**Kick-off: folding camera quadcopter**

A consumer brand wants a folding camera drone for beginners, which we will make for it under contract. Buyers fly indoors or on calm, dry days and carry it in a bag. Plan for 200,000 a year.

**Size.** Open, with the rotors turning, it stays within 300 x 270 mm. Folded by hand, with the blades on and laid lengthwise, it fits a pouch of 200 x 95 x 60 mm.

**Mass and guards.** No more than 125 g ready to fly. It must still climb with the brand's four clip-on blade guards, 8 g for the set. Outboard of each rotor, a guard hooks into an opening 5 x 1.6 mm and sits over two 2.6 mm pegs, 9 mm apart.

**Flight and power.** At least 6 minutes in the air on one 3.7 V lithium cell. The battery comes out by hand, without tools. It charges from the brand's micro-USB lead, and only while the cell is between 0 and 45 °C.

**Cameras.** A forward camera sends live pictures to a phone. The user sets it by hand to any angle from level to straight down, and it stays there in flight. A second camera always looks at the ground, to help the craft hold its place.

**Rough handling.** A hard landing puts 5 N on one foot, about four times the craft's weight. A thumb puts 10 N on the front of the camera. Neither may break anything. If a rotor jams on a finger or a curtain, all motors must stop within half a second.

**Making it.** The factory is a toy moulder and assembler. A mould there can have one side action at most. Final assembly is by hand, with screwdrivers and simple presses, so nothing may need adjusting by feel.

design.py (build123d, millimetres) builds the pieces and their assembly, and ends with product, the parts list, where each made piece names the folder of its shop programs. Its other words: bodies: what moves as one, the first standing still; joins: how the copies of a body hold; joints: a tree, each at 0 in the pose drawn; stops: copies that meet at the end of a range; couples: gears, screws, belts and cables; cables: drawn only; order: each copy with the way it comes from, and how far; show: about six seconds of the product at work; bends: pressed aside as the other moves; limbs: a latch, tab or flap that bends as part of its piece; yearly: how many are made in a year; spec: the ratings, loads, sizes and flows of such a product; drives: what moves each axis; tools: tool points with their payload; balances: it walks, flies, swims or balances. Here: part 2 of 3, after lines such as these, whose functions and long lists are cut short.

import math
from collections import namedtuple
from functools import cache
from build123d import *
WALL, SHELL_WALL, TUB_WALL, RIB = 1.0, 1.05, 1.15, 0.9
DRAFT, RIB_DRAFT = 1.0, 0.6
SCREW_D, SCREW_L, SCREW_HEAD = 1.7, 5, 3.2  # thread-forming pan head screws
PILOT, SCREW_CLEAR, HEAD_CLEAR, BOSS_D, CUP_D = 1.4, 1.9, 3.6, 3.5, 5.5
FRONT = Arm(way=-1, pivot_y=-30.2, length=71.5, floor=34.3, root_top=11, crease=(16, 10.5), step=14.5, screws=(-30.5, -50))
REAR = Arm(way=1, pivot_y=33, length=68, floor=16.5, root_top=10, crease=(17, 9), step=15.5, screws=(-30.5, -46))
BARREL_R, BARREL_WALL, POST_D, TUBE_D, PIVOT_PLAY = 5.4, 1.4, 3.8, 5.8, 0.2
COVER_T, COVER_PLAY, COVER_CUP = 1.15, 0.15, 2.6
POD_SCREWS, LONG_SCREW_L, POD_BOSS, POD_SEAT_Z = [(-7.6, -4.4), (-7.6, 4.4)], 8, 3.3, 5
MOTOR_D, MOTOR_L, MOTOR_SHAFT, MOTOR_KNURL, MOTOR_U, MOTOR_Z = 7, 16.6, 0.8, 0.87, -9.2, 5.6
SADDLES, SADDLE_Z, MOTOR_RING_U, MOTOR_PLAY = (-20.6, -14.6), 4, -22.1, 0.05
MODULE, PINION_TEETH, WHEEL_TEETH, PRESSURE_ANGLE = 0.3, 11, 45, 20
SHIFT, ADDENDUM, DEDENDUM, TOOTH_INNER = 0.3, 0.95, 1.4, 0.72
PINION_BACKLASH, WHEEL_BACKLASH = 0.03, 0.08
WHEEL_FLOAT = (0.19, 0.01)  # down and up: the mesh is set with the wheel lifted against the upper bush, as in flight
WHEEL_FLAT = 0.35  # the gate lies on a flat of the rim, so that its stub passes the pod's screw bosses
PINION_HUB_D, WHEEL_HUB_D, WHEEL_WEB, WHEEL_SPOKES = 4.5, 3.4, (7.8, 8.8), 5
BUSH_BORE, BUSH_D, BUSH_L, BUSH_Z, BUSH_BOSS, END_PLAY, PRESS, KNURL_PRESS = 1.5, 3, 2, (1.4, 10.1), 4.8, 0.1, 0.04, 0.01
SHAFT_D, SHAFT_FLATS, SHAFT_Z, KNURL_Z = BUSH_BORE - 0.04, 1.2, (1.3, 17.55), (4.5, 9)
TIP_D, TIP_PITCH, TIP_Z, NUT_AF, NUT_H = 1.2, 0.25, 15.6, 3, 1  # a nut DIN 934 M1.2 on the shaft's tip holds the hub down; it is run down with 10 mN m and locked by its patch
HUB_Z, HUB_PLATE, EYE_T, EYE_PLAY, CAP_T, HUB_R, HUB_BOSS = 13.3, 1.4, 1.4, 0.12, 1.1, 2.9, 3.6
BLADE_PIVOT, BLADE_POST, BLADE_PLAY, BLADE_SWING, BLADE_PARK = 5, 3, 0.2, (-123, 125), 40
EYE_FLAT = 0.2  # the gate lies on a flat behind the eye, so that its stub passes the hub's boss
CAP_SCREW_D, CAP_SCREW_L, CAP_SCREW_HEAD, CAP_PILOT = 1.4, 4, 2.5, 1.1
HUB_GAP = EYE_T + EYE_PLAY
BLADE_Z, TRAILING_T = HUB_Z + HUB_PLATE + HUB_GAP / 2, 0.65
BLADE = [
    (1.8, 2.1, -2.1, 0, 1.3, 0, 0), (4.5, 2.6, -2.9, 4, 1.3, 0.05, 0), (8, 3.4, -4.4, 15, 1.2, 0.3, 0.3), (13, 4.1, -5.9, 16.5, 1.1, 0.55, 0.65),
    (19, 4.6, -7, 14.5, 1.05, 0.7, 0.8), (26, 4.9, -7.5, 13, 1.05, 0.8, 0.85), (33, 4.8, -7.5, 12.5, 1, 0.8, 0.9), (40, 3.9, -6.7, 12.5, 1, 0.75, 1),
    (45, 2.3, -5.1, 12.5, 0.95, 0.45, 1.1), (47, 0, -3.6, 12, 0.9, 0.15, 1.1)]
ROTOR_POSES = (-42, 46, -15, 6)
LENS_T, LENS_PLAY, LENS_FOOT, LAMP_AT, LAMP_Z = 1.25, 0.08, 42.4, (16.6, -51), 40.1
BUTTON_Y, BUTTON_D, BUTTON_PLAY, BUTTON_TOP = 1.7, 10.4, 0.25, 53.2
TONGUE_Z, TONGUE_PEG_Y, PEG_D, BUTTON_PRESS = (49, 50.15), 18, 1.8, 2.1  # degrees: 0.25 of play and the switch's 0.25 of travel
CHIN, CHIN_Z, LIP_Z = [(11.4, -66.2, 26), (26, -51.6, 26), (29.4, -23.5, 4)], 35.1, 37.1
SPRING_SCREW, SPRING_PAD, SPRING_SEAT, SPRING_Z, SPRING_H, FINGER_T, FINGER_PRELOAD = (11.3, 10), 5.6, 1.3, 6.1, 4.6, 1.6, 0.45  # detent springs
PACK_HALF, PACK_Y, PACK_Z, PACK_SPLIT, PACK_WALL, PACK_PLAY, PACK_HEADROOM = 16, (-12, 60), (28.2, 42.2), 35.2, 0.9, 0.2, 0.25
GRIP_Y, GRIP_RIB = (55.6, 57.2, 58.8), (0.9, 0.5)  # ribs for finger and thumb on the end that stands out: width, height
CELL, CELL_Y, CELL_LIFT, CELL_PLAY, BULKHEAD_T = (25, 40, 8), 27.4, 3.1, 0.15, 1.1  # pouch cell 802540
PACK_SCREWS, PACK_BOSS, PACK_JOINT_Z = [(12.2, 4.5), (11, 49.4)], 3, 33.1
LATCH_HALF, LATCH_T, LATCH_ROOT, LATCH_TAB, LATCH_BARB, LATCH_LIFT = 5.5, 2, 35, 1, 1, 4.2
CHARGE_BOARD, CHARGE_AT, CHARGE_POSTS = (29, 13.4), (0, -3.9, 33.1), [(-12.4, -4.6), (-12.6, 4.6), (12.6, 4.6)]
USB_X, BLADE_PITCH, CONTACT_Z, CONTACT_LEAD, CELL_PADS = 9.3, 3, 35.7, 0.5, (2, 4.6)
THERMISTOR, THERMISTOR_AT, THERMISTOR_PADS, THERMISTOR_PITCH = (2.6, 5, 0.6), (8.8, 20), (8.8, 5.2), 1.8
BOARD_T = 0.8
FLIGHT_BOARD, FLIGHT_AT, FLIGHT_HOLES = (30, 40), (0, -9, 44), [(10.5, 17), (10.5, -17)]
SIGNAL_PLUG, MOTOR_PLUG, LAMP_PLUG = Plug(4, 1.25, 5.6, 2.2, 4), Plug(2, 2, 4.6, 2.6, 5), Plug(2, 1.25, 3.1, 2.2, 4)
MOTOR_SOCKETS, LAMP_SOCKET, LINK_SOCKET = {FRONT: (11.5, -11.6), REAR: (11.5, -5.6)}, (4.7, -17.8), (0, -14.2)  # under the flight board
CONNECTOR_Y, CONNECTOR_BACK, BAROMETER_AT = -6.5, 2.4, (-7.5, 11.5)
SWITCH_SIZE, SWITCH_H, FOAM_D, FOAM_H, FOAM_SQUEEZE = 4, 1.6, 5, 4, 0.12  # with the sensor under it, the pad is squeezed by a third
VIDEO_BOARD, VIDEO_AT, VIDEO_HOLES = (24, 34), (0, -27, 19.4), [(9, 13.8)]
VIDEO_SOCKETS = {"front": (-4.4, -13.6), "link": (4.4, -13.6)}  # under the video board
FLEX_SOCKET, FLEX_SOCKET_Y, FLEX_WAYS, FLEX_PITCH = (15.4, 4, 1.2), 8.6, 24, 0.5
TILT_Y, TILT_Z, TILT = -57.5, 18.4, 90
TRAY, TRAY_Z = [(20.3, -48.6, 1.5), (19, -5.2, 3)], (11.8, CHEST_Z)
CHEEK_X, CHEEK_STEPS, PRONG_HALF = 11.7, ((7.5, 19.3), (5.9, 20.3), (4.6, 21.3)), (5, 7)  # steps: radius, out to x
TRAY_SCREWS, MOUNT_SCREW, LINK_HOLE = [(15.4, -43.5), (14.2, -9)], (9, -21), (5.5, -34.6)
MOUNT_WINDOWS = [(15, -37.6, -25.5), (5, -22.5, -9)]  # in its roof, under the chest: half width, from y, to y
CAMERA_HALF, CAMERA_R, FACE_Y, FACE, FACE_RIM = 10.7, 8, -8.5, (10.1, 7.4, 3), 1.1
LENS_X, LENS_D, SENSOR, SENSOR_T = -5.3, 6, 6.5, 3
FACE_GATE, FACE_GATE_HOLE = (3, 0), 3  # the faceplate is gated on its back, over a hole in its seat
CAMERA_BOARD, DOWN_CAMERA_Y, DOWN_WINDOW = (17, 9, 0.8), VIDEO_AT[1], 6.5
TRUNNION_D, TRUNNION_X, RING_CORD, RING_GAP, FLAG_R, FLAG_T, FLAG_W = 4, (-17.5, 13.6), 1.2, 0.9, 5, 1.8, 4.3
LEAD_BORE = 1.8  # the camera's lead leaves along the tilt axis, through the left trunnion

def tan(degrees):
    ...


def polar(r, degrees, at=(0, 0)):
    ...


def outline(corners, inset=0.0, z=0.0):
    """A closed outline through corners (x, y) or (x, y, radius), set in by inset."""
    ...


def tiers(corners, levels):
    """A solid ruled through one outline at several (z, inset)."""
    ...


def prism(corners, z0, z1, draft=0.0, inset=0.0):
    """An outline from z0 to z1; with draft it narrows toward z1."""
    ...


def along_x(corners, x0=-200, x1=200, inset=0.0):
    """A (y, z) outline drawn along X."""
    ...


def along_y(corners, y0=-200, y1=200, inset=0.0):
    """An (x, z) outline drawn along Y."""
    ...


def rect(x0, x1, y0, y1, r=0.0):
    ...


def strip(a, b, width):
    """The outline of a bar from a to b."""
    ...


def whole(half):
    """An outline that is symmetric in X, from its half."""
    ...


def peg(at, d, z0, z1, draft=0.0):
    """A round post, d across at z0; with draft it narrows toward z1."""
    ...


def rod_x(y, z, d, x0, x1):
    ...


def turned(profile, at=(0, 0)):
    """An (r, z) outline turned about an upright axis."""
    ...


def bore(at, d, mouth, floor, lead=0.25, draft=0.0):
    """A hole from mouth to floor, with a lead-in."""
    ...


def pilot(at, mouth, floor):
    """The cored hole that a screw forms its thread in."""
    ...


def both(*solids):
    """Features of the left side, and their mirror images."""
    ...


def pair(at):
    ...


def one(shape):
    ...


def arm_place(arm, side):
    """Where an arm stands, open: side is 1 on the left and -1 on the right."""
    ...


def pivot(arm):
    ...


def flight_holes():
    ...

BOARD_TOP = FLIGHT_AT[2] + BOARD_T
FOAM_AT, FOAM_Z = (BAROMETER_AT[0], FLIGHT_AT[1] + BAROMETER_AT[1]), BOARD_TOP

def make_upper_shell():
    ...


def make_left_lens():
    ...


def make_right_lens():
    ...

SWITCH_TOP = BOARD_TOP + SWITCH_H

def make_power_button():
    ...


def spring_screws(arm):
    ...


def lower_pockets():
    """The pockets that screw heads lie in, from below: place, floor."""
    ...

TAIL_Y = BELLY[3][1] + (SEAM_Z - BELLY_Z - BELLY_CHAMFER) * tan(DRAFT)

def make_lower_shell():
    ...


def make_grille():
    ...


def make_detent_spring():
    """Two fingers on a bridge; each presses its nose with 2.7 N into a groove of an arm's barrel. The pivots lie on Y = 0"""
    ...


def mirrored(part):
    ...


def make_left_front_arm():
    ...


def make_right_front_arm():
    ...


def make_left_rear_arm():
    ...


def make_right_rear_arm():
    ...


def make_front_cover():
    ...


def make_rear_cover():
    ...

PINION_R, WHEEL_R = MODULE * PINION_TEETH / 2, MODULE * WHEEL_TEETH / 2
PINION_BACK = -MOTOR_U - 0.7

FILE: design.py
def pinion_section(size):
    """The involute teeth at that part of their full size; a tooth points along +X."""
    base, tip, root = PINION_R * math.cos(math.radians(PRESSURE_ANGLE)), PINION_R + (ADDENDUM + SHIFT) * MODULE, PINION_R - (DEDENDUM - SHIFT) * MODULE
    thick = MODULE * (math.pi / 2 + 2 * SHIFT * tan(PRESSURE_ANGLE)) - PINION_BACKLASH
    roll = lambda r: math.tan(a := math.acos(min(base / r, 1))) - a
    half = lambda r: math.degrees(thick / 2 / PINION_R + roll(PINION_R) - roll(r))
    point = lambda r, a: Vector(*polar(r * size, a), WHEEL_R * size)
    edges, pitch, radii = [], 360 / PINION_TEETH, (base, (base + tip) / 2, tip)
    for a in (k * pitch for k in range(PINION_TEETH)):
        rising, falling = [point(r, a - half(r)) for r in radii], [point(r, a + half(r)) for r in radii[::-1]]
        feet = [point(root, a - half(base)), point(root, a + half(base)), point(root, a + pitch - half(base))]
        edges += [Edge.make_line(feet[0], rising[0]), Edge.make_three_point_arc(*rising), Edge.make_line(rising[-1], falling[0]), Edge.make_three_point_arc(*falling), Edge.make_line(falling[-1], feet[1]), Edge.make_line(feet[1], feet[2])]
    return Wire(edges)


def make_pinion():
    with BuildPart() as pinion:
        add(Solid.make_loft([pinion_section(TOOTH_INNER), pinion_section(1.08)], ruled=True))
        add(peg((0, 0), PINION_HUB_D, WHEEL_R * 1.08, PINION_BACK))
        add(bore((0, 0), MOTOR_SHAFT - KNURL_PRESS, PINION_BACK, 0, 0.2), mode=Mode.SUBTRACT)
    return pinion.part


def wheel_point(size, across, height):
    """A point of a wheel tooth on +X, at that part of its full size; height counts from the pitch cone toward the tip."""
    cone = math.atan2(PINION_R, WHEEL_R)
    return Vector(WHEEL_R + height * math.sin(cone), across, PINION_R - height * math.cos(cone)) * size


def make_wheel():
    tip, root = (ADDENDUM - SHIFT) * MODULE, -(DEDENDUM + SHIFT) * MODULE
    half = lambda height: (MODULE * (math.pi / 2 - 2 * SHIFT * tan(PRESSURE_ANGLE)) - WHEEL_BACKLASH) / 2 - height * tan(PRESSURE_ANGLE)
    tooth = Solid.make_loft([Wire.make_polygon([wheel_point(size, s * half(h), h) for s, h in ((-1, root - 0.1), (1, root - 0.1), (1, tip), (-1, tip))]) for size in (TOOTH_INNER + 0.02, 1.02)], ruled=True)
    inner, outer = wheel_point(TOOTH_INNER, 0, root), wheel_point(1.06, 0, root)
    web, ends = [z - MOTOR_Z for z in WHEEL_WEB], (BUSH_Z[0] + BUSH_L + WHEEL_FLOAT[0] - MOTOR_Z, BUSH_Z[1] - WHEEL_FLOAT[1] - MOTOR_Z)
    r = WHEEL_HUB_D / 2
    with BuildPart() as wheel:
        add(turned([(0, ends[0]), (r - 0.1, ends[0]), (r, web[0]), (inner.X - 0.3, web[0]), (inner.X, inner.Z), (outer.X, outer.Z), (outer.X - 0.03, web[1]), (r, web[1]), (r - 0.3, ends[1]), (0, ends[1])]))
        add([Rot(0, 0, k * 360 / WHEEL_TEETH) * tooth for k in range(WHEEL_TEETH)])
        add([peg(polar(3.1, k * 360 / WHEEL_SPOKES), 2.2, 0, 5) for k in range(WHEEL_SPOKES)], mode=Mode.SUBTRACT)
        add(bore((0, 0), SHAFT_D - PRESS, ends[1], ends[0] - 1, 0.2), mode=Mode.SUBTRACT)
        split(bisect_by=Plane.YZ.offset(outer.X - WHEEL_FLAT), keep=Keep.BOTTOM)
    return wheel.part


def make_motor():
    """Coreless motor 0716: the can."""
    with BuildPart() as motor:
        add(turned([(0, -MOTOR_U), (MOTOR_D / 2, -MOTOR_U, 0.3), (MOTOR_D / 2, MOTOR_L - MOTOR_U, 0.3), (0, MOTOR_L - MOTOR_U)]))
        add(peg((0, 0), MOTOR_SHAFT + 0.06, 0, MOTOR_L - MOTOR_U - 2), mode=Mode.SUBTRACT)
    return motor.part


def make_motor_ring():
    """O-ring 7 x 1.2: the cover squeezes it by a fifth, which keeps the can in its saddles and from turning."""
    with BuildPart() as ring:
        Torus((MOTOR_D + RING_CORD) / 2, RING_CORD / 2)
    return ring.part


def make_motor_shaft():
    with BuildPart() as shaft:
        add(peg((0, 0), MOTOR_SHAFT, WHEEL_R * TOOTH_INNER, MOTOR_L - MOTOR_U - 2.05))
        add([prism(strip(polar(MOTOR_KNURL / 2, a), polar(-MOTOR_KNURL / 2, a), 0.08), WHEEL_R * TOOTH_INNER + 0.4, PINION_BACK - 0.4) for a in range(0, 180, 45)])
    return shaft.part


def flats(inset=0.0):
    return prism(rect(-2, 2, -SHAFT_FLATS / 2, SHAFT_FLATS / 2), HUB_Z, 20, inset=inset)


SHAFT_PROFILE = [(0, SHAFT_Z[0]), (SHAFT_D / 2 - 0.2, SHAFT_Z[0]), (SHAFT_D / 2, SHAFT_Z[0] + 0.2), (SHAFT_D / 2, TIP_Z - 0.15), (TIP_D / 2, TIP_Z),
                 (TIP_D / 2, SHAFT_Z[1] - 0.1), (TIP_D / 2 - 0.1, SHAFT_Z[1]), (0, SHAFT_Z[1])]


def make_rotor_shaft():
    with BuildPart() as shaft:
        add(turned(SHAFT_PROFILE))
        add(peg((0, 0), 3, HUB_Z, 19) - flats(), mode=Mode.SUBTRACT)
    return shaft.part


def make_bush():
    """Sintered bronze bush 1.5 x 3 x 2, held between a shoulder and the wheel's hub."""
    with BuildPart() as bush:
        add(turned([(BUSH_BORE / 2, 0), (BUSH_D / 2 - 0.15, 0), (BUSH_D / 2, 0.15), (BUSH_D / 2, BUSH_L - 0.15), (BUSH_D / 2 - 0.15, BUSH_L), (BUSH_BORE / 2, BUSH_L)]))
    return bush.part


# ---- Rotors
CAP_Z = HUB_Z + HUB_PLATE + HUB_GAP
NUT_Z = CAP_Z + 0.25
BLADE_POSTS = pair((BLADE_PIVOT, 0))


def make_hub():
    with BuildPart() as hub:
        with BuildSketch(Plane.XY.offset(HUB_Z)):
            SlotCenterToCenter(2 * BLADE_PIVOT, 2 * HUB_R)
        extrude(amount=HUB_PLATE)
        add([turned([(0, HUB_Z), (d / 2, HUB_Z), (d / 2, top - 0.2), (d / 2 - 0.2, top), (0, top)], at) for at, d, top in (((0, 0), HUB_BOSS, NUT_Z), *((at, BLADE_POST, CAP_Z) for at in BLADE_POSTS))])
        add([peg((0, 0), SHAFT_D + 0.04, HUB_Z - 1, TIP_Z - 0.1) & Pos(0, 0, -1) * flats(-0.02), peg((0, 0), TIP_D + 0.02, HUB_Z, 19)], mode=Mode.SUBTRACT)
        add([peg(at, CAP_PILOT, HUB_Z - 1, 19) for at in BLADE_POSTS], mode=Mode.SUBTRACT)
    return hub.part


def make_hub_nut():
    """Hexagon nut DIN 934 M1.2."""
    with BuildPart() as nut:
        with BuildSketch():
            RegularPolygon(NUT_AF / 2, 6, major_radius=False)
            Circle(TIP_D / 2, mode=Mode.SUBTRACT)
        extrude(amount=NUT_H)
    return nut.part


def countersunk(d, head, length):
    return [(0, 0), (head / 2, 0), (head / 2, -0.1), (d / 2, -0.1 - (head - d) / 2), (d / 2, -length), (0, -length)]


def make_hub_cap():
    with BuildPart() as cap:
        with BuildSketch(Plane.XY.offset(CAP_Z)):
            SlotCenterToCenter(2 * BLADE_PIVOT, 2 * HUB_R)
        extrude(amount=CAP_T)
        fillet(cap.edges().group_by(Axis.Z)[-1], 0.5)
        add(peg((0, 0), HUB_BOSS + 0.15, 10, 20), mode=Mode.SUBTRACT)
        add([Pos(0, 0, CAP_Z + CAP_T) * turned(countersunk(CAP_SCREW_D + 0.15, CAP_SCREW_HEAD, 2), at) for at in BLADE_POSTS], mode=Mode.SUBTRACT)
    return cap.part


def blade_line(row, at, lift=0.0):
    """A point of a blade section's middle line; at runs from -1 at the trailing edge to 1 at the leading edge."""
    out, lead, trail, pitch, _, camber, rise = row
    half = (lead - trail) / 2
    return Vector(out, trail + half * (1 + at), rise + half * at * tan(pitch) + camber * (0.4 - at * at) + lift)


def aerofoil(row):
    """A section with a round nose that is thickest a little ahead of the middle of its chord; q runs from the trailing edge under it and back over it."""
    run = [k / 4 for k in range(-4, 5)]
    points = [blade_line(row, 1 - 2 * q * q, q * ((1.3 * row[4] - 0.75 * TRAILING_T) * (1 - q * q) + TRAILING_T / 2)) for q in run]
    return Wire([Edge.make_spline(points, parameters=run), Edge.make_line(points[-1], points[0])])


@cache
def make_anticlockwise_blade():
    with BuildPart() as blade:
        add(Solid.make_loft([aerofoil(row) for row in BLADE]))
        add(peg((0, 0), 2 * HUB_R, -EYE_T / 2, EYE_T / 2))
        add(peg((0, 0), BLADE_POST + BLADE_PLAY, -2, 2), mode=Mode.SUBTRACT)
        split(bisect_by=Plane.YZ.offset(EYE_FLAT - HUB_R))
    return blade.part


def make_clockwise_blade():
    return mirrored(make_anticlockwise_blade())


# ---- Camera unit. Tray and mount meet at the tilt axis
def cradle(side, inset):
    """The outside of the mount (side 1) or the tray (side -1), or a surface inset inside it; it runs on past their seam."""
    start, end = TILT_Z - side * (1 + inset), TRAY_Z[side > 0] - side * inset
    back = inset - (1 + inset) * tan(DRAFT)
    far = abs(end - start) * tan(DRAFT)
    box = tiers(whole(TRAY), [(start, back), (end - side * (1.2 - inset * 0.6), back + far), (end, back + far + 1.2 - inset * 0.6)])
    limit = lambda x, z, y0, y1, x0=CHEEK_X: prism(rect(x0, x, y0, y1), start, z, DRAFT, back)
    cheek = [limit(CHEEK_STEPS[0][1] - 0.3, TILT_Z + side * (PRONG_HALF[side > 0] - inset), TILT_Y - inset, TRAY[0][1] + 4, CHEEK_X + 0.25)]
    for k, (r, x) in enumerate(CHEEK_STEPS[:1] if inset else CHEEK_STEPS):
        cheek.append(one(rod_x(TILT_Y, TILT_Z, 2 * (r - inset), 0, 30) & limit(x, TILT_Z + side * 12, TILT_Y - 12, TILT_Y + 12, CHEEK_X + k)))
    if inset:
        cheek.append(one(rod_x(TILT_Y, TILT_Z, 2 * (CHEEK_STEPS[2][0] - inset), 0, 30) & limit(CHEEK_STEPS[2][1], TILT_Z + side * 12, TILT_Y - 12, TILT_Y + 12, CHEEK_X + 2)))
    return one(box.fuse(*both(*cheek)))


def cradle_trim(side):
    """All that lies beyond the seam, with the trunnions' bores."""
    beyond = prism(rect(-60, 60, -100, 40), TILT_Z, TILT_Z - side * 40)
    bores = both(rod_x(TILT_Y, TILT_Z, TRUNNION_D + PIVOT_PLAY, CHEEK_X - 2, CHEEK_X + 1.3))
    return one(beyond.fuse(*bores))


def cradle_shell(side):
    return one(cradle(side, 0).cut(cradle(side, WALL)).cut(cradle_trim(side)))


def tray_screws():
    return [at for place in TRAY_SCREWS for at in pair(place)]


def video_holes():
    return [(VIDEO_AT[0] + x, VIDEO_AT[1] + y) for hole in VIDEO_HOLES for x, y in pair(hole)]


def video_rests():
    """Where mount and tray hold the video board's front corners between them."""
    return pair((VIDEO_BOARD[0] / 2 - 1.6, VIDEO_AT[1] - VIDEO_HOLES[0][1] + 2))


FLAG_X = (TRUNNION_X[0], TRUNNION_X[0] + FLAG_W)
VIDEO_TOP = VIDEO_AT[2] + BOARD_T


def make_camera_mount():
    roof = TRAY_Z[1] - 0.5
    with BuildPart() as mount:
        add(cradle_shell(1))
        add([peg(at, BOSS_D, TILT_Z - 0.5, roof, -RIB_DRAFT) for at in tray_screws()])
        add([*(peg(at, BOSS_D, VIDEO_TOP, roof, -RIB_DRAFT) for at in video_holes()), *(peg(at, 2, VIDEO_TOP, roof, -RIB_DRAFT) for at in video_rests())])
        stop = prism(rect(-CHEEK_STEPS[0][1] + 0.5, -CHEEK_X - 0.5, TILT_Y - FLAG_T / 2 - RIB, TILT_Y - FLAG_T / 2 - 0.02), TILT_Z + TRUNNION_D / 2 + 1, TILT_Z + 9, -RIB_DRAFT)
        add(stop & cradle(1, WALL / 2))  # the flag meets it when the camera looks down
        add([pilot(at, TILT_Z - 0.5, TILT_Z + 6.4) for at in tray_screws()], mode=Mode.SUBTRACT)
        add([pilot(at, VIDEO_TOP, VIDEO_TOP + 5.6) for at in video_holes()], mode=Mode.SUBTRACT)
        add([peg(at, SCREW_CLEAR, TILT_Z, 30) for at in pair(MOUNT_SCREW)], mode=Mode.SUBTRACT)
        add([prism(rect(-half, half, *ends, 2), TILT_Z, 30) for half, *ends in MOUNT_WINDOWS], mode=Mode.SUBTRACT)
    return mount.part


TRAY_SEAT_Z = TILT_Z - 0.5 - WALL


def make_camera_tray():
    floor = TRAY_Z[0] + 0.5
    with BuildPart() as tray:
        add(cradle_shell(-1))
        add([peg(at, CUP_D, TILT_Z, floor, -DRAFT) for at in tray_screws()])
        add([peg(at, 2, VIDEO_AT[2] - 0.05, floor, -RIB_DRAFT) for at in video_rests()])
        stop = prism(rect(-CHEEK_STEPS[0][1] + 0.5, -CHEEK_X - 0.5, TILT_Y + FLAG_R - 1.6, TILT_Y + FLAG_R - 1.6 + RIB), TILT_Z - FLAG_T / 2 - 0.02, TILT_Z - 9, -RIB_DRAFT)
        add(stop & cradle(-1, WALL / 2))  # the flag rests on it when the camera is level
        add([peg(at, HEAD_CLEAR, TRAY_SEAT_Z, 10, -DRAFT) for at in tray_screws()], mode=Mode.SUBTRACT)
        add([hole for at in tray_screws() for hole in (peg(at, SCREW_CLEAR, 10, 20), peg(at, BOSS_D + 0.15, TILT_Z - 0.5, 20))], mode=Mode.SUBTRACT)
        add(peg((0, DOWN_CAMERA_Y), DOWN_WINDOW, 10, 20), mode=Mode.SUBTRACT)
        add([prism(rect(x - 4, x + 4, y - 0.6, y + 0.6, 0.55), 10, floor + 1) for x in (-10, 10) for y in (-31, -28.4, -25.8, -23.2)], mode=Mode.SUBTRACT)  # vents under the radio
    return tray.part


# The camera's two halves are drawn with Z out of the lens and Y up, about the tilt axis
def camera_front_body(inset):
    start = outline(rect(-CAMERA_HALF, CAMERA_HALF, -CAMERA_R, CAMERA_R, 3), inset, -inset)
    return Solid.make_loft([start, outline(rect(-FACE[0], FACE[0], -FACE[1], FACE[1], FACE[2]), inset - 0.15 * bool(inset), -FACE_Y - 2 * inset)], ruled=True)


def camera_back_body(inset):
    half, r = CAMERA_HALF - inset, CAMERA_R - inset
    drum = Solid.revolve(Face(outline([(-half - 0.2, 0), (half + 0.2, 0), (half + 0.2, r, 3.2 - inset), (-half - 0.2, r, 3.2 - inset)])), 360, Axis.X)
    return one(drum & prism(rect(-half, half, -12, 12), inset, -12, DRAFT))


def trunnions(side):
    """The halves of both trunnions and their collars on that side of the seam."""
    axle = [rod_x(0, 0, TRUNNION_D, math.copysign(CAMERA_HALF - 0.6, x), x) for x in TRUNNION_X]
    axle += [rod_x(0, 0, 6.4, CAMERA_HALF - 0.6, CHEEK_X - RING_GAP), rod_x(0, 0, 6.4, 0.6 - CAMERA_HALF, 0.05 - CHEEK_X)]
    return [one(s & prism(rect(-30, 30, -9, 9), 0, side * 9)) for s in axle]


def lead_bore():
    return rod_x(0, 0, LEAD_BORE, 0, TRUNNION_X[1] + 1)


FACE_PLAN = rect(-FACE[0], FACE[0], -FACE[1], FACE[1], FACE[2])
SENSOR_Z = -FACE_Y - 2 * WALL


def make_camera_front():
    with BuildPart() as front:
        add([camera_front_body(0), *trunnions(1)])
        add([camera_front_body(WALL), lead_bore(), prism(FACE_PLAN, -FACE_Y - WALL, 12, inset=FACE_RIM), peg((LENS_X, 0), LENS_D + 0.2, 0, 12)], mode=Mode.SUBTRACT)
        add(peg(FACE_GATE, FACE_GATE_HOLE, 0, 12), mode=Mode.SUBTRACT)
        add([prism(rect(LENS_X - 2, LENS_X + 2, s * (SENSOR / 2 + 0.1), s * (SENSOR / 2 + 0.1 + SHELL_WALL)), SENSOR_Z + 0.3, SENSOR_Z - 2) for s in (-1, 1)])
    return front.part


def make_camera_back():
    with BuildPart() as back:
        add([camera_back_body(0), *trunnions(-1)])
        add(prism(rect(*FLAG_X, -FLAG_T / 2, FLAG_T / 2), -1, -FLAG_R, RIB_DRAFT))
        add([camera_back_body(WALL), lead_bore()], mode=Mode.SUBTRACT)
        for s in (-1, 1):  # tongues that locate the front
            tongue = [(s * (CAMERA_R - 0.6), -1.6), (s * (CAMERA_R - 0.6), -0.01), (s * (CAMERA_R - WALL - 0.1), -0.01), (s * (CAMERA_R - WALL - 0.3), 1.2), (s * (CAMERA_R - WALL - 0.3 - RIB), 1.2), (s * (CAMERA_R - WALL - 0.4 - RIB), -4.4), (s * (CAMERA_R - WALL - 0.7), -4.4)]
            add(along_x(tongue, 1, 7))
    return back.part


def make_faceplate():
    with BuildPart() as plate:
        add(prism(FACE_PLAN, -FACE_Y - WALL, -FACE_Y, inset=FACE_RIM + 0.08))
        add(peg((LENS_X, 0), LENS_D + 0.2, 0, 12), mode=Mode.SUBTRACT)
    return plate.part


def sensor_head(lens):
    """Sensor, lens holder and lens; it looks along +Z from the holder's shoulder."""
    holder = prism(rect(-SENSOR / 2, SENSOR / 2, -SENSOR / 2, SENSOR / 2), -SENSOR_T, 0)
    return holder.fuse(turned([(0, 0), (lens / 2, 0), (lens / 2, 1), (lens / 4, 1.8, lens * 0.6), (0, 1.8)]))


def make_camera_module():
    """Sensor head on the board that carries its JPEG encoder and USB bridge."""
    wide, high, thick = CAMERA_BOARD
    with BuildPart() as module:
        add(sensor_head(LENS_D))
        add(prism(rect(-wide / 2 - LENS_X - 0.2, wide / 2 - LENS_X - 0.2, -high / 2, high / 2, 1), -SENSOR_T - thick, -SENSOR_T))
        add(prism(rect(5.5, 11.5, -3, 3), -SENSOR_T, 0.9 - SENSOR_T))
    return module.part


def make_down_camera():
    with BuildPart() as camera:
        add(sensor_head(LENS_D - 1))
    return camera.part


def make_tilt_ring():
    with BuildPart() as ring:
        Torus((TRUNNION_D + RING_CORD) / 2, RING_CORD / 2)
    return ring.part


# ---- Battery cartridge
PACK_PLAN = rect(-PACK_HALF, PACK_HALF, *PACK_Y, 2.5)
CHARGE_TOP = CHARGE_AT[2] + BOARD_T
SOCKET_SIZE, USB_SIZE = (7.4, 5, 3.6), (7.9, 2.9)


def pack_body(side, inset):
    start, end = PACK_SPLIT - side * inset, PACK_Z[side > 0] - side * inset
    far = abs(end - start) * tan(DRAFT)
    return tiers(PACK_PLAN, [(start, inset), (end - side * (0.8 - inset * 0.6), inset + far), (end, inset + far + 0.8 - inset * 0.6)])


def pack_trim(side):
    """All beyond the seam, with the mouths of the power socket and the micro-USB B socket."""
    mouths = [prism(rect(x - w / 2 - 0.2, x + w / 2 + 0.2, PACK_Y[0] - 30, PACK_Y[0] + 1.3), CHARGE_TOP - 0.2, CHARGE_TOP + h + 0.2) for x, w, h in ((0, SOCKET_SIZE[0], SOCKET_SIZE[2]), (USB_X, *USB_SIZE))]
    if side < 0:
        mouths.append(prism(rect(-LATCH_HALF - 1, LATCH_HALF + 1, PACK_Y[1] - 1.9, PACK_Y[1] + 30), PACK_Z[0] + PACK_WALL, 40, -DRAFT))
    return one(prism(rect(-60, 60, -60, 100), PACK_SPLIT, PACK_SPLIT - side * 40).fuse(*mouths))


def charge_posts():
    return [(x, CHARGE_AT[1] + y) for x, y in CHARGE_POSTS]


def pack_screws():
    return [at for place in PACK_SCREWS for at in pair(place)]


def grip_rib(y, z, way, half):
    """A rib across the pack that stands out of the face at z."""
    return prism(rect(-half, half, y - GRIP_RIB[0] / 2, y + GRIP_RIB[0] / 2), z - way * 0.4, z + way * GRIP_RIB[1], 5)


CELL_Z = PACK_Z[0] + CELL_LIFT
CELL_ENDS = (CELL_Y - CELL[1] / 2 - CELL_PLAY, CELL_Y + CELL[1] / 2 + CELL_PLAY)

def make_battery_case():
    """The thumb lifts the latch with 4 N and, with a finger on the lid, draws the pack."""
    floor, catch, end = PACK_Z[0], TAIL_Y - WALL - 0.1, PACK_Y[1] + LATCH_TAB
    inner, side, front = floor + 0.5, CELL[0] / 2 + 2 * CELL_PLAY, CELL_ENDS[0] - BULKHEAD_T
    with BuildPart() as case:
        add(pack_body(-1, 0))
        add([pack_body(-1, PACK_WALL), pack_trim(-1)], mode=Mode.SUBTRACT)
        add(both(prism(rect(LATCH_HALF, LATCH_HALF + 1, LATCH_ROOT, 70), floor - 1, floor + LATCH_T)), mode=Mode.SUBTRACT)
        add(prism(rect(-LATCH_HALF, LATCH_HALF, LATCH_ROOT - 0.5, end), floor, floor + LATCH_T))
        add(along_x([(catch - 2.6, floor), (catch - 0.4, floor - LATCH_BARB), (catch, floor - LATCH_BARB), (catch, inner), (catch - 2.6, inner)], -LATCH_HALF + 0.5, LATCH_HALF - 0.5))
        add([grip_rib(y, floor, -1, LATCH_HALF - 0.5) for y in GRIP_Y])
        add(prism(rect(-LATCH_HALF, LATCH_HALF, end - WALL, end), floor, floor - LATCH_BARB))  # the thumb hooks behind this lip
        add([peg(at, 2, CHARGE_AT[2], inner, -RIB_DRAFT) for at in [*charge_posts(), (USB_X, CHARGE_AT[1] - 4)]])
        add([peg(at, POD_BOSS + 0.1, PACK_JOINT_Z, inner, -RIB_DRAFT) for at in pack_screws()])
        # a bulkhead keeps the cell off the board; its gussets take the push of the plugs
        wall = prism(rect(-CELL[0] / 2, CELL[0] / 2, front - 0.1, CELL_ENDS[0]), inner, CELL_Z + CELL[2] - 1.3, RIB_DRAFT)
        add(wall - prism(rect(-CELL_PADS[0] - 1.2, CELL_PADS[0] + 1.2, 0, CELL_Y), PACK_SPLIT + 0.4, 45))
        add(both(prism(rect(5.6, 5.6 + RIB, CHARGE_AT[1] + CHARGE_BOARD[1] / 2 + 0.2, front + 0.5), CELL_Z + CELL[2] - 1.6, inner, -RIB_DRAFT)))
        # the cell lies on two ribs, between the horns of two more; the rear one is the latch's root
        add(both(prism(rect(LATCH_HALF + 2, LATCH_HALF + 3.2, front + 0.5, CELL_ENDS[1] - 1), inner, CELL_Z)))
        add(prism(rect(-side - 0.5, side + 0.5, LATCH_ROOT - 1.2, LATCH_ROOT), inner, CELL_Z - 0.1))
        add(both(*(prism(rect(side, PACK_HALF - 0.6, y - RIB, y), PACK_SPLIT - 0.4, inner, -RIB_DRAFT) for y in (CELL_ENDS[0] + 8, LATCH_ROOT - 0.15))))
        add([Pos(0, 0, floor) * Rot(180, 0, 0) * turned(countersunk(CAP_SCREW_D + 0.15, CAP_SCREW_HEAD, 2), (x, -y)) for x, y in pack_screws()], mode=Mode.SUBTRACT)
        add([peg(at, CAP_SCREW_D + 0.15, floor + PACK_WALL, PACK_JOINT_Z + 0.1) for at in pack_screws()], mode=Mode.SUBTRACT)
    return case.part


def lid_tongue(length):
    """A tongue on the lid's wall, which lies at X = 0, that locates it in the case."""
    face, top, tip = -PACK_WALL - 0.05, PACK_Z[1] - 0.5, PACK_SPLIT - 1.1
    section = [(face - RIB, tip), (face - 0.2, tip), (face, tip + 0.4), (face, PACK_SPLIT + 0.01), (face + 0.4, PACK_SPLIT + 0.01), (face + 0.2, top), (face - RIB - 0.15, top)]
    return one(along_y(section) & prism(rect(-5, 5, -length / 2, length / 2), tip - 1, 50, -RIB_DRAFT))


def make_battery_lid():
    roof = PACK_Z[1] - 0.5
    with BuildPart() as lid:
        add(pack_body(1, 0))
        add([pack_body(1, PACK_WALL), pack_trim(1)], mode=Mode.SUBTRACT)
        add([peg(at, 1.8, CHARGE_TOP, roof, -RIB_DRAFT) for at in charge_posts()])
        add([peg(at, PACK_BOSS, PACK_JOINT_Z, roof, -RIB_DRAFT) for at in pack_screws()])
        add(prism(rect(-PACK_SCREWS[1][0], PACK_SCREWS[1][0], CELL_ENDS[1] + 0.05, CELL_ENDS[1] + 0.05 + RIB), PACK_JOINT_Z + 0.2, roof, -RIB_DRAFT))  # the cell's rear stop
        add([*both(Pos(PACK_HALF, CELL_Y - 2) * lid_tongue(5), Pos(10.5, PACK_Y[1]) * Rot(0, 0, 90) * lid_tongue(3)), Pos(-8, PACK_Y[0]) * Rot(0, 0, -90) * lid_tongue(3)])
        stop, half = PACK_Z[0] + LATCH_T + (PACK_Y[1] - LATCH_ROOT) * tan(LATCH_LIFT), LATCH_HALF + 0.7  # a flap closes the notch and stops the latch
        add([prism(rect(-half, half, PACK_Y[1] - 1.1, PACK_Y[1] - 0.6), stop, roof, -RIB_DRAFT), prism(rect(-half, half, PACK_Y[1] - PACK_WALL, PACK_Y[1]), PACK_SPLIT, stop, RIB_DRAFT)])
        add([grip_rib(y - 0.4, PACK_Z[1], 1, PACK_HALF - 4) for y in GRIP_Y])
        add([bore(at, CAP_PILOT, PACK_JOINT_Z, PACK_Z[1] - 1.6, 0.1, RIB_DRAFT) for at in pack_screws()], mode=Mode.SUBTRACT)
    return lid.part


def make_cell_thermistor():
    with BuildPart() as thermistor:
        Box(*THERMISTOR, align=(Align.CENTER, Align.CENTER, Align.MIN))
    return thermistor.part


def make_cell():
    with BuildPart() as cell:
        Box(*CELL, align=(Align.CENTER, Align.CENTER, Align.MIN))
        fillet(cell.edges().filter_by(Axis.Y), 1.5)
    return cell.part


# ---- Boards, and the parts on them that something else meets
def bare_board(size, holes):
    with BuildPart() as board:
        with BuildSketch():
            RectangleRounded(*size, 1.5)
            if holes:
                with Locations(*[at for hole in holes for at in pair(hole)]):
                    Circle(SCREW_CLEAR / 2, mode=Mode.SUBTRACT)
        extrude(amount=BOARD_T)
    return board.part


def make_flight_board():
    return bare_board(FLIGHT_BOARD, FLIGHT_HOLES)


def make_video_board():
    return bare_board(VIDEO_BOARD, VIDEO_HOLES)


def make_charge_board():
    return bare_board(CHARGE_BOARD, [])


def make_foam_pad():
    with BuildPart() as pad:
        add(peg((0, 0), FOAM_D, 0, FOAM_H))
    return pad.part


def make_power_switch():
    """Tactile switch; its plunger, which gives 0.25 under the button, is drawn at rest and in one with it"""
    with BuildPart() as switch:
        Box(SWITCH_SIZE, SWITCH_SIZE, SWITCH_H - 0.4, align=(Align.CENTER, Align.CENTER, Align.MIN))
        Cylinder(1, SWITCH_H, align=(Align.CENTER, Align.CENTER, Align.MIN))
    return switch.part


CONTACTS = ((BLADE_PITCH / 2, 1.1), (-BLADE_PITCH / 2, 0.8))  # x, half height: one is taller, so that they go in one way only


def contact_bar(x, sections):
    """A blade or its slot, through (y, half thickness, half height)."""
    return Solid.make_loft([Wire.make_polygon([Vector(x + s * w, y, CONTACT_Z + t * h) for s, t in ((-1, -1), (1, -1), (1, 1), (-1, 1))]) for y, w, h in sections], ruled=True)


def make_battery_connector():
    y, tip = FLIGHT_AT[1] + CONNECTOR_Y, PACK_Y[0] + 4.6
    with BuildPart() as connector:
        add(prism(rect(-4, 4, y - CONNECTOR_BACK, PACK_Y[0] - 0.2), CONTACT_Z - 2.2, FLIGHT_AT[2]))
        add([contact_bar(x, [(y, 0.3, h), (tip - 1, 0.3, h), (tip, 0.1, h - CONTACT_LEAD)]) for x, h in CONTACTS])
    return connector.part


def make_battery_socket():
    (w, deep, high), face = SOCKET_SIZE, PACK_Y[0] + 0.3
    with BuildPart() as socket:
        add(prism(rect(-w / 2, w / 2, face, face + deep), CHARGE_TOP, CHARGE_TOP + high))
        add([contact_bar(x, [(face, 0.32 + CONTACT_LEAD, h + CONTACT_LEAD), (face + 2 * CONTACT_LEAD, 0.32, h + 0.25), (face + deep - 0.5, 0.32, h + 0.25)]) for x, h in CONTACTS], mode=Mode.SUBTRACT)
    return socket.part


def plug_plan(plug, inset=0.0):
    w, d = plug.wide / 2 - inset, plug.deep / 2 - inset
    return [(-w, -d), (w, -d), (w, d - 0.6), (w - 0.6, d), (0.6 - w, d), (-w, d - 0.6)]


def pole_x(plug, pole):
    return ((plug.poles + 1) / 2 - pole) * plug.pitch


def wire_socket(plug):
    with BuildPart() as socket:
        Box(plug.wide + 1.2, plug.deep + 1.2, plug.high - 0.6, align=(Align.CENTER, Align.CENTER, Align.MIN))
        add(prism(plug_plan(plug, 0.01), 0.8, 9), mode=Mode.SUBTRACT)
    return socket.part


def wire_plug(plug):
    with BuildPart() as housing:
        add(prism(plug_plan(plug), 0.8, plug.high))
    return housing.part


def make_signal_socket():
    return wire_socket(SIGNAL_PLUG)


def make_signal_plug():
    return wire_plug(SIGNAL_PLUG)


def make_motor_socket():
    return wire_socket(MOTOR_PLUG)


def make_motor_plug():
    return wire_plug(MOTOR_PLUG)


def make_lamp_socket():
    return wire_socket(LAMP_PLUG)


def make_lamp_plug():
    return wire_plug(LAMP_PLUG)


def make_flex_socket():
    with BuildPart() as socket:
        Box(*FLEX_SOCKET, align=(Align.CENTER, Align.CENTER, Align.MIN))
    return socket.part


def make_lamp():
    """Leaded lamp, 3 mm."""
    with BuildPart() as lamp:
        add(turned([(0, 0), (1.9, 0), (1.9, 1), (1.5, 1), (1.5, 5.16, 1.45), (0, 5.16)]))
        add(prism(rect(-1.5, 1.5, -0.25, 0.25), -4, 0))
    return lamp.part


def make_screw():
    """Pan head screw for plastics, 1.7 x 5."""
    with BuildPart() as screw:
        add(turned([(0, -SCREW_L), (0.15, -SCREW_L), (SCREW_D / 2, 1.36 - SCREW_L), (SCREW_D / 2, 0), (SCREW_HEAD / 2, 0), (SCREW_HEAD / 2, 1.41, 0.7), (0, 1.41)]))
        add([prism(strip(polar(0.8, a), polar(-0.8, a), 0.35), 0.7, 2) for a in (0, 90)], mode=Mode.SUBTRACT)
    return screw.part


def countersunk_screw(length):
    """Countersunk screw for plastics, 1.4 across."""
    with BuildPart() as screw:
        add(turned(countersunk(CAP_SCREW_D, CAP_SCREW_HEAD, length)))
        add([prism(strip(polar(0.7, a), polar(-0.7, a), 0.3), -0.4, 1) for a in (0, 90)], mode=Mode.SUBTRACT)
    return screw.part


def make_cap_screw():
    return countersunk_screw(CAP_SCREW_L)


def make_long_screw():
    return countersunk_screw(LONG_SCREW_L)


# ---- Places
CORNERS = {"left front": (FRONT, 1), "right front": (FRONT, -1), "left rear": (REAR, 1), "right rear": (REAR, -1)}
ARMS = [arm_place(*corner) for corner in CORNERS.values()]
CLOCKWISE = [arm.way * side < 0 for arm, side in CORNERS.values()]  # left front and right rear
MESHES = [place * Pos(0, 0, MOTOR_Z) for place in ARMS]
MOTORS = [place * Rot(0, -90, 0) for place in MESHES]
ROTORS = [Pos(place.position) * Rot(0, 0, pose) for place, pose in zip(ARMS, ROTOR_POSES)]
BLADES = [[rotor * Rot(0, 0, turn) * Pos(BLADE_PIVOT, 0, BLADE_Z) for turn in (0, 180)] for rotor in ROTORS]
CAMERA = Pos(0, TILT_Y, TILT_Z) * Rot(90, 0, 0)
UPWARD = Rot(180, 0, 0)


def under(board, at, side=1):
    """A socket that faces down from a board; on the right it is turned round, so that plus lies outboard on both sides."""
    return Pos(board[0] + side * at[0], board[1] + at[1], board[2]) * Rot(0, 0, 90 - 90 * side) * UPWARD


SOCKETS = [under(FLIGHT_AT, LINK_SOCKET), *(under(VIDEO_AT, at) for at in VIDEO_SOCKETS.values())]
MOTOR_PLUGS = [under(FLIGHT_AT, MOTOR_SOCKETS[arm], side) for arm, side in CORNERS.values()]
LAMP_PLUGS = [under(FLIGHT_AT, LAMP_SOCKET, side) for side in (1, -1)]
SCREWS = {
    **{name: [place * Pos(u, 0, COVER_CUP - WALL) * UPWARD for u in arm.screws] for (name, (arm, _)), place in zip(CORNERS.items(), ARMS)},
    "flight board": [Pos(*at, FLIGHT_AT[2]) * UPWARD for at in flight_holes()],
    "body": [Pos(*at, z) * UPWARD for at, z in lower_pockets() + [(at, CHIN_Z) for at in pair(pivot(FRONT))]],
    "springs": [Pos(*at, arm.floor + SPRING_Z + SPRING_SEAT) for arm in (FRONT, REAR) for at in spring_screws(arm)],
    "mount": [Pos(*at, TRAY_Z[1] - WALL) * UPWARD for at in pair(MOUNT_SCREW)],
    "video board": [Pos(*at, VIDEO_AT[2]) * UPWARD for at in video_holes()],
    "tray": [Pos(*at, TRAY_SEAT_Z) * UPWARD for at in tray_screws()]}

if __name__ == "__main__":
    front_cover, rear_cover, bush, motor, motor_shaft = make_front_cover(), make_rear_cover(), make_bush(), make_motor(), make_motor_shaft()
    pinion, wheel, rotor_shaft, hub, hub_cap = make_pinion(), make_wheel(), make_rotor_shaft(), make_hub(), make_hub_cap()
    clockwise, anticlockwise, screw, cap_screw = make_clockwise_blade(), make_anticlockwise_blade(), make_screw(), make_cap_screw()
    motor_ring, spring, lamp, long_screw, hub_nut = make_motor_ring(), make_detent_spring(), make_lamp(), make_long_screw(), make_hub_nut()
    socket, plug, motor_socket, motor_plug, lamp_socket, lamp_plug = make_signal_socket(), make_signal_plug(), make_motor_socket(), make_motor_plug(), make_lamp_socket(), make_lamp_plug()
    assembly = Compound(children=[
        Location() * make_upper_shell(),  # Upper shell-1
        Location() * make_lower_shell(),  # Lower shell-1
        Location() * make_grille(),  # Grille-1
        Location() * make_left_lens(),  # Left lens-1
        Location() * make_right_lens(),  # Right lens-1
        *[Pos(*at, LAMP_Z) * lamp for at in pair(LAMP_AT)],  # Lamp
        Location() * make_power_button(),  # Power button-1
        *[Pos(0, arm.pivot_y, arm.floor + SPRING_Z) * Rot(0, 0, 90 - 90 * arm.way) * spring for arm in (FRONT, REAR)],  # Detent spring
        ARMS[0] * make_left_front_arm(),  # Left front arm-1
        ARMS[1] * make_right_front_arm(),  # Right front arm-1
        ARMS[2] * make_left_rear_arm(),  # Left rear arm-1
        ARMS[3] * make_right_rear_arm(),  # Right rear arm-1
        *[place * front_cover for place in ARMS[:2]],  # Front cover
        *[place * rear_cover for place in ARMS[2:]],  # Rear cover
        *[place * Pos(0, 0, z) * bush for place in ARMS for z in BUSH_Z],  # Bush
        *[place * motor for place, cw in zip(MOTORS, CLOCKWISE) if cw],  # Motor
        *[place * motor_shaft for place, cw in zip(MOTORS, CLOCKWISE) if cw],  # Motor shaft
        *[place * motor for place, cw in zip(MOTORS, CLOCKWISE) if not cw],  # Anticlockwise motor
        *[place * motor_shaft for place, cw in zip(MOTORS, CLOCKWISE) if not cw],  # Anticlockwise motor shaft
        *[place * Pos(0, 0, -MOTOR_RING_U) * motor_ring for place in MOTORS],  # Motor ring
        *[place * pinion for place in MOTORS],  # Pinion
        *[place * wheel for place in MESHES],  # Bevel wheel
        *[place * rotor_shaft for place in ROTORS],  # Rotor shaft
        *[place * hub for place in ROTORS],  # Hub
        *[place * Pos(0, 0, NUT_Z) * hub_nut for place in ROTORS],  # Hub nut
        *[place * hub_cap for place in ROTORS],  # Hub cap
        *[place * clockwise for places, cw in zip(BLADES, CLOCKWISE) if cw for place in places],  # Clockwise blade
        *[place * anticlockwise for places, cw in zip(BLADES, CLOCKWISE) if not cw for place in places],  # Anticlockwise blade
        *[place * Pos(*at, CAP_Z + CAP_T) * cap_screw for place in ROTORS for at in BLADE_POSTS],  # Cap screw
        *[place * Pos(*at) * UPWARD * long_screw for place in ARMS for at in POD_SCREWS],  # Long screw
        *[Pos(*at, PACK_Z[0]) * UPWARD * long_screw for at in pack_screws()],  # Long screw
        Pos(*FLIGHT_AT) * make_flight_board(),  # Flight board-1
        Pos(0, BUTTON_Y, BOARD_TOP) * make_power_switch(),  # Power switch-1
        Pos(*FOAM_AT, FOAM_Z) * make_foam_pad(),  # Barometer foam-1
        Location() * make_battery_connector(),  # Battery connector-1
        *[place * socket for place in SOCKETS],  # Signal socket
        *[place * plug for place in SOCKETS],  # Signal plug
        *[place * motor_socket for place in MOTOR_PLUGS],  # Motor socket
        *[place * motor_plug for place in MOTOR_PLUGS],  # Motor plug
        *[place * lamp_socket for place in LAMP_PLUGS],  # Lamp socket
        *[place * lamp_plug for place in LAMP_PLUGS],  # Lamp plug
        Location() * make_camera_mount(),  # Camera mount-1
        Location() * make_camera_tray(),  # Camera tray-1
        Pos(*VIDEO_AT) * make_video_board(),  # Video board-1
        CAMERA * make_camera_front(),  # Camera front-1
        CAMERA * make_camera_back(),  # Camera back-1
        CAMERA * make_faceplate(),  # Faceplate-1
        CAMERA * Pos(LENS_X, 0, SENSOR_Z) * make_camera_module(),  # Camera module-1
        Pos(0, DOWN_CAMERA_Y, VIDEO_AT[2] - SENSOR_T) * UPWARD * make_down_camera(),  # Down camera-1
        under(VIDEO_AT, (0, FLEX_SOCKET_Y)) * make_flex_socket(),  # Flex socket-1
        Pos(CHEEK_X - RING_GAP / 2, TILT_Y, TILT_Z) * Rot(0, 90, 0) * make_tilt_ring(),  # Tilt ring-1
        Location() * make_battery_case(),  # Battery case-1
        Location() * make_battery_lid(),  # Battery lid-1
        Pos(0, CELL_Y, CELL_Z) * make_cell(),  # Cell-1
        Pos(*THERMISTOR_AT, CELL_Z + CELL[2]) * make_cell_thermistor(),  # Cell thermistor-1
        Pos(*CHARGE_AT) * make_charge_board(),  # Charge board-1
        Location() * make_battery_socket(),  # Battery socket-1
        *[place * screw for places in SCREWS.values() for place in places],  # Screw
    ])


# ---- The product
SILVER, BLACK = "#b2b4b6 paint", "#161616 plastic"
UP, DOWN = [0, 0, 1], [0, 0, -1]


def made(name, material, finish, **more):
    return {name: {"folder": name.lower().replace(" ", "_"), "material": material, "finish": finish, **more}}


def bought(name, what, finish, material, grams, **more):
    return {name: {"bought": what, "finish": finish, "material": material, "grams": grams, **more}}


# A rotor turns the way that its motor does, seen from the shaft. By clockwise or not: the motor's name, and its plus and minus leads
HANDS = {True: ("Motor", "clockwise", ("red", "blue")), False: ("Anticlockwise motor", "anticlockwise", ("white", "black"))}
MOTOR_NAME = "coreless brushed DC motor 0716, {}, with knurled shaft, 3.7 V 4.1 W, 57000 rpm, 2.74 mNm at stall"
pieces = {name: entry for entries in [
    *(made(name, "ABS", SILVER) for name in ("Upper shell", "Lower shell", "Power button", "Left front arm", "Right front arm", "Left rear arm", "Right rear arm", "Front cover", "Rear cover", "Battery case", "Battery lid")),
    *(made(name, "ABS", BLACK) for name in ("Grille", "Hub", "Hub cap", "Camera mount", "Camera tray", "Camera front", "Camera back")),
    *(made(name, "PC", "white plastic") for name in ("Left lens", "Right lens")),
    *(made(name, "PP", "#2a2a2a plastic") for name in ("Clockwise blade", "Anticlockwise blade")),
    made("Faceplate", "acrylic", "#3a3a3a plastic"),
    made("Pinion", "PA6", "white plastic"),
    made("Bevel wheel", "acetal (POM)", "white plastic"),
    made("Detent spring", "acetal (POM)", "white plastic", flexible=True),
    made("Rotor shaft", "stainless steel 304", "stainless steel", threads=[{"male": True, "d": TIP_D, "pitch": TIP_PITCH, "from": [0, 0, TIP_Z + TIP_PITCH], "to": [0, 0, SHAFT_Z[1]]}]),
    made("Barometer foam", "foam", "black foam"),
    *(made(name, "FR4", "green plastic") for name in ("Flight board", "Video board", "Charge board")),
    *(bought(name, MOTOR_NAME.format(hand), "nickel", "steel", 2.53) for name, hand, _ in HANDS.values()),
    *(bought(f"{name} shaft", MOTOR_NAME.format(hand), "steel", "steel", 0.07) for name, hand, _ in HANDS.values()),
    bought("Bush", "oiled sintered bronze bush 1.5 x 3 x 2", "bronze", "sintered bronze", 0.07),
    bought("Camera module", "camera module 720p with JPEG encoder on a 17 x 9 board, USB, 3.3 V 0.3 W, with lead", "#0f2a20 plastic", "plastic", 0.8),
    bought("Down camera", "camera sensor 640 x 480, 6.5 x 6.5, parallel port on a 24-way flex, 2.8 V 0.07 W", BLACK, "plastic", 0.25),
    bought("Cell thermistor", "film NTC thermistor 10k with leads", "#c8922a plastic", "plastic", 0.03),
    bought("Cell", "lithium polymer pouch cell 802540, 3.7 V 700 mAh 30C", "aluminium", "lithium polymer", 17),
    bought("Battery connector", "keyed two-blade battery connector, right angle, 20 A", BLACK, "PA6", 0.7),
    bought("Battery socket", "keyed two-blade battery socket with lead-in, 20 A", BLACK, "PA6", 0.3),
    bought("Signal socket", "keyed wire-to-board socket, 4 poles, 1.25 pitch, 1 A", "white plastic", "PA6", 0.08),
    bought("Signal plug", "keyed wire-to-board plug, 4 poles, 1.25 pitch, 1 A", "white plastic", "PA6", 0.05),
    bought("Motor socket", "keyed wire-to-board socket, 2 poles, 2.0 pitch, 4.7 A", "white plastic", "PA6", 0.1),
    bought("Motor plug", "keyed wire-to-board plug, 2 poles, 2.0 pitch, 4.7 A", "white plastic", "PA6", 0.07),
    bought("Lamp socket", "keyed wire-to-board socket, 2 poles, 1.25 pitch, 1 A", "white plastic", "PA6", 0.05),
    bought("Lamp plug", "keyed wire-to-board plug, 2 poles, 1.25 pitch, 1 A", "white plastic", "PA6", 0.03),
    bought("Flex socket", "flip-lock flex socket, 24 ways, 0.5 pitch, 0.5 A", "white plastic", "PA6", 0.12),
    bought("Hub nut", "hexagon nut DIN 934 M1.2 with locking patch", "blackened steel", "steel", 0.05, threads=[{"male": False, "d": TIP_D, "pitch": TIP_PITCH, "from": [0, 0, 0], "to": [0, 0, NUT_H]}]),
    bought("Power switch", "tactile switch 4 x 4 x 1.6, 12 V 50 mA, 1.6 N", "steel", "PA6", 0.04),
    *(bought(name, f"countersunk thread-forming screw for plastics {CAP_SCREW_D} x {length}", "blackened steel", "steel", grams, threads=[{"male": True, "d": CAP_SCREW_D, "pitch": -0.45, "from": [0, 0, -0.7], "to": [0, 0, -length]}])
      for name, length, grams in (("Cap screw", CAP_SCREW_L, 0.05), ("Long screw", LONG_SCREW_L, 0.09))),
    {"Screw": {"bought": f"TAPPING {SCREW_D}x{SCREW_L}"}, "Lamp": {"bought": "LED 3"}, "Tilt ring": {"bought": f"ORING {TRUNNION_D}x{RING_CORD:g}"},
     "Motor ring": {"bought": f"ORING {MOTOR_D}x{RING_CORD:g}"}},
] for name, entry in entries.items()}

screw_names, count = {}, 0
for job, places in SCREWS.items():
    screw_names[job], count = [f"Screw-{count + k + 1}" for k in range(len(places))], count + len(places)


def at(place, x=0.0, y=0.0, z=0.0):
    return [round(v, 3) for v in (place * Pos(x, y, z)).position]


def way(place, x=0.0, y=0.0, z=0.0):
    return [round(v, 5) for v in (place * Pos(x, y, z)).position - place.position]


def put(*copies, side=UP, travel=25):
    return {"put": list(copies), "from": side, "travel": travel}


def group(name, first, *steps):
    return {"group": name, "steps": [{"put": first}, *steps]}


CAMERA_COPIES = ["Camera front-1", "Camera back-1", "Faceplate-1", "Camera module-1", "Tilt ring-1"]
PACK_SCREW_COPIES = [f"Long screw-{len(ARMS) * len(POD_SCREWS) + k}" for k in (1, 2, 3, 4)]
BATTERY_COPIES = ["Battery case-1", "Battery lid-1", "Cell-1", "Cell thermistor-1", "Charge board-1", "Battery socket-1", *PACK_SCREW_COPIES]
FLIGHT_PLUGS = [*(f"Motor plug-{k}" for k in (1, 2, 3, 4)), "Lamp plug-1", "Lamp plug-2", "Signal plug-1"]
VIDEO_PLUGS = ["Signal plug-2", "Signal plug-3"]
socket_of = {plug: plug.replace("plug", "socket") for plug in FLIGHT_PLUGS + VIDEO_PLUGS}
bodies = {"body": ["Upper shell-1", "Lower shell-1"], "camera": CAMERA_COPIES, "battery": BATTERY_COPIES}
joins = [
    ["Left lens-1", "Upper shell-1", "glue"], ["Right lens-1", "Upper shell-1", "glue"], ["Power button-1", "Upper shell-1", "glue"],
    ["Lamp-1", "Lower shell-1", "glue"], ["Lamp-2", "Lower shell-1", "glue"],
    ["Barometer foam-1", "Upper shell-1", "glue"], ["Cell-1", "Battery case-1", "glue"], ["Cell thermistor-1", "Cell-1", "glue"], ["Down camera-1", "Video board-1", "glue"],  # by adhesive tape
    *([part, "Flight board-1", "solder"] for part in ("Power switch-1", "Battery connector-1", *map(socket_of.get, FLIGHT_PLUGS))),
    *([part, "Video board-1", "solder"] for part in ("Flex socket-1", *map(socket_of.get, VIDEO_PLUGS))),
    *([plug, socket, "press"] for plug, socket in socket_of.items()),  # held by their contacts' friction, and pulled by hand
    ["Camera front-1", "Camera back-1", "glue"], ["Faceplate-1", "Camera front-1", "glue"], ["Camera module-1", "Camera front-1", "glue"],
    ["Battery socket-1", "Charge board-1", "solder"]]
joints = [
    {"name": "camera tilt", "type": "hinge", "on": "body", "moves": "camera", "at": [0, TILT_Y, TILT_Z], "axis": [1, 0, 0], "range": [0, TILT], "holds_by": ["Tilt ring-1", "Camera tray-1"]},
    {"name": "battery", "type": "slide", "on": "body", "moves": "battery", "at": [0, PACK_Y[1], PACK_SPLIT], "axis": [0, 1, 0], "range": [0, PACK_Y[1] - PACK_Y[0]], "comes_out": True,
     "after": {"battery latch": LATCH_LIFT}, "holds_by": ["battery latch", "Lower shell-1"]}]  # the latch's barb catches 1 deep behind the sill
stops = [{"joint": "camera tilt", "at": 0, "between": ["Camera back-1", "Camera tray-1"]}, {"joint": "camera tilt", "at": TILT, "between": ["Camera back-1", "Camera mount-1"]},
         {"joint": "battery", "at": 0, "between": ["Battery case-1", "Lower shell-1"]}, {"joint": "battery latch", "at": LATCH_LIFT, "between": ["battery latch", "Battery lid-1"]}]
limbs = [
    {"name": "battery latch", "of": "Battery case-1", "box": [[-LATCH_HALF - 0.5, LATCH_ROOT, PACK_Z[0] - 2], [LATCH_HALF + 0.5, PACK_Y[1] + LATCH_TAB + 1, PACK_Z[0] + LATCH_T + 0.3]], "at": [0, LATCH_ROOT, PACK_Z[0] + LATCH_T / 2], "axis": [1, 0, 0], "range": [0, LATCH_LIFT]},
    {"name": "power button", "of": "Power button-1", "box": [[-7, BUTTON_Y - 6, SWITCH_TOP - 1], [7, TONGUE_PEG_Y - 2.5, BUTTON_TOP + 1]], "at": [0, TONGUE_PEG_Y - 2.5, sum(TONGUE_Z) / 2], "axis": [1, 0, 0], "range": [0, BUTTON_PRESS]}]
couples, drives, bends, arm_steps = [], [], [], []
# At full throttle, after the losses in cell, transistors and leads, a rotor turns 8900 rpm with 3.3 mN m and lifts 0.41 N on a full cell, 1.5 times its
# share of the weight, and 8250 rpm with 2.8 mN m and 0.35 N at 3.7 V; it hovers at 7300 rpm with 2.2 mN m
ROTOR_RATED, ROTOR_PEAK, ROTOR_SPEED = 0.003, 0.0098, 49800  # N m and degrees a second, after 45:11 at 88%


def along_arm(k):
    """The turn that lays rotor k's blades along its arm."""
    x, y, _ = way(ARMS[k], 1)
    return round((math.degrees(math.atan2(y, x)) - ROTOR_POSES[k] + 90) % 180 - 90, 1)


def parked_blade(k):
    """A rear rotor's outer blade is swung aside to pass the front leg."""
    outer = Vector(*way(ROTORS[k] * Rot(0, 0, along_arm(k)), 1)).dot(Vector(*way(ARMS[k], 1))) < 0
    name, (arm, side) = list(CORNERS.items())[k]
    return {f"{name} blade {1 + outer}": side * BLADE_PARK} if arm is REAR else {}


packed = {}
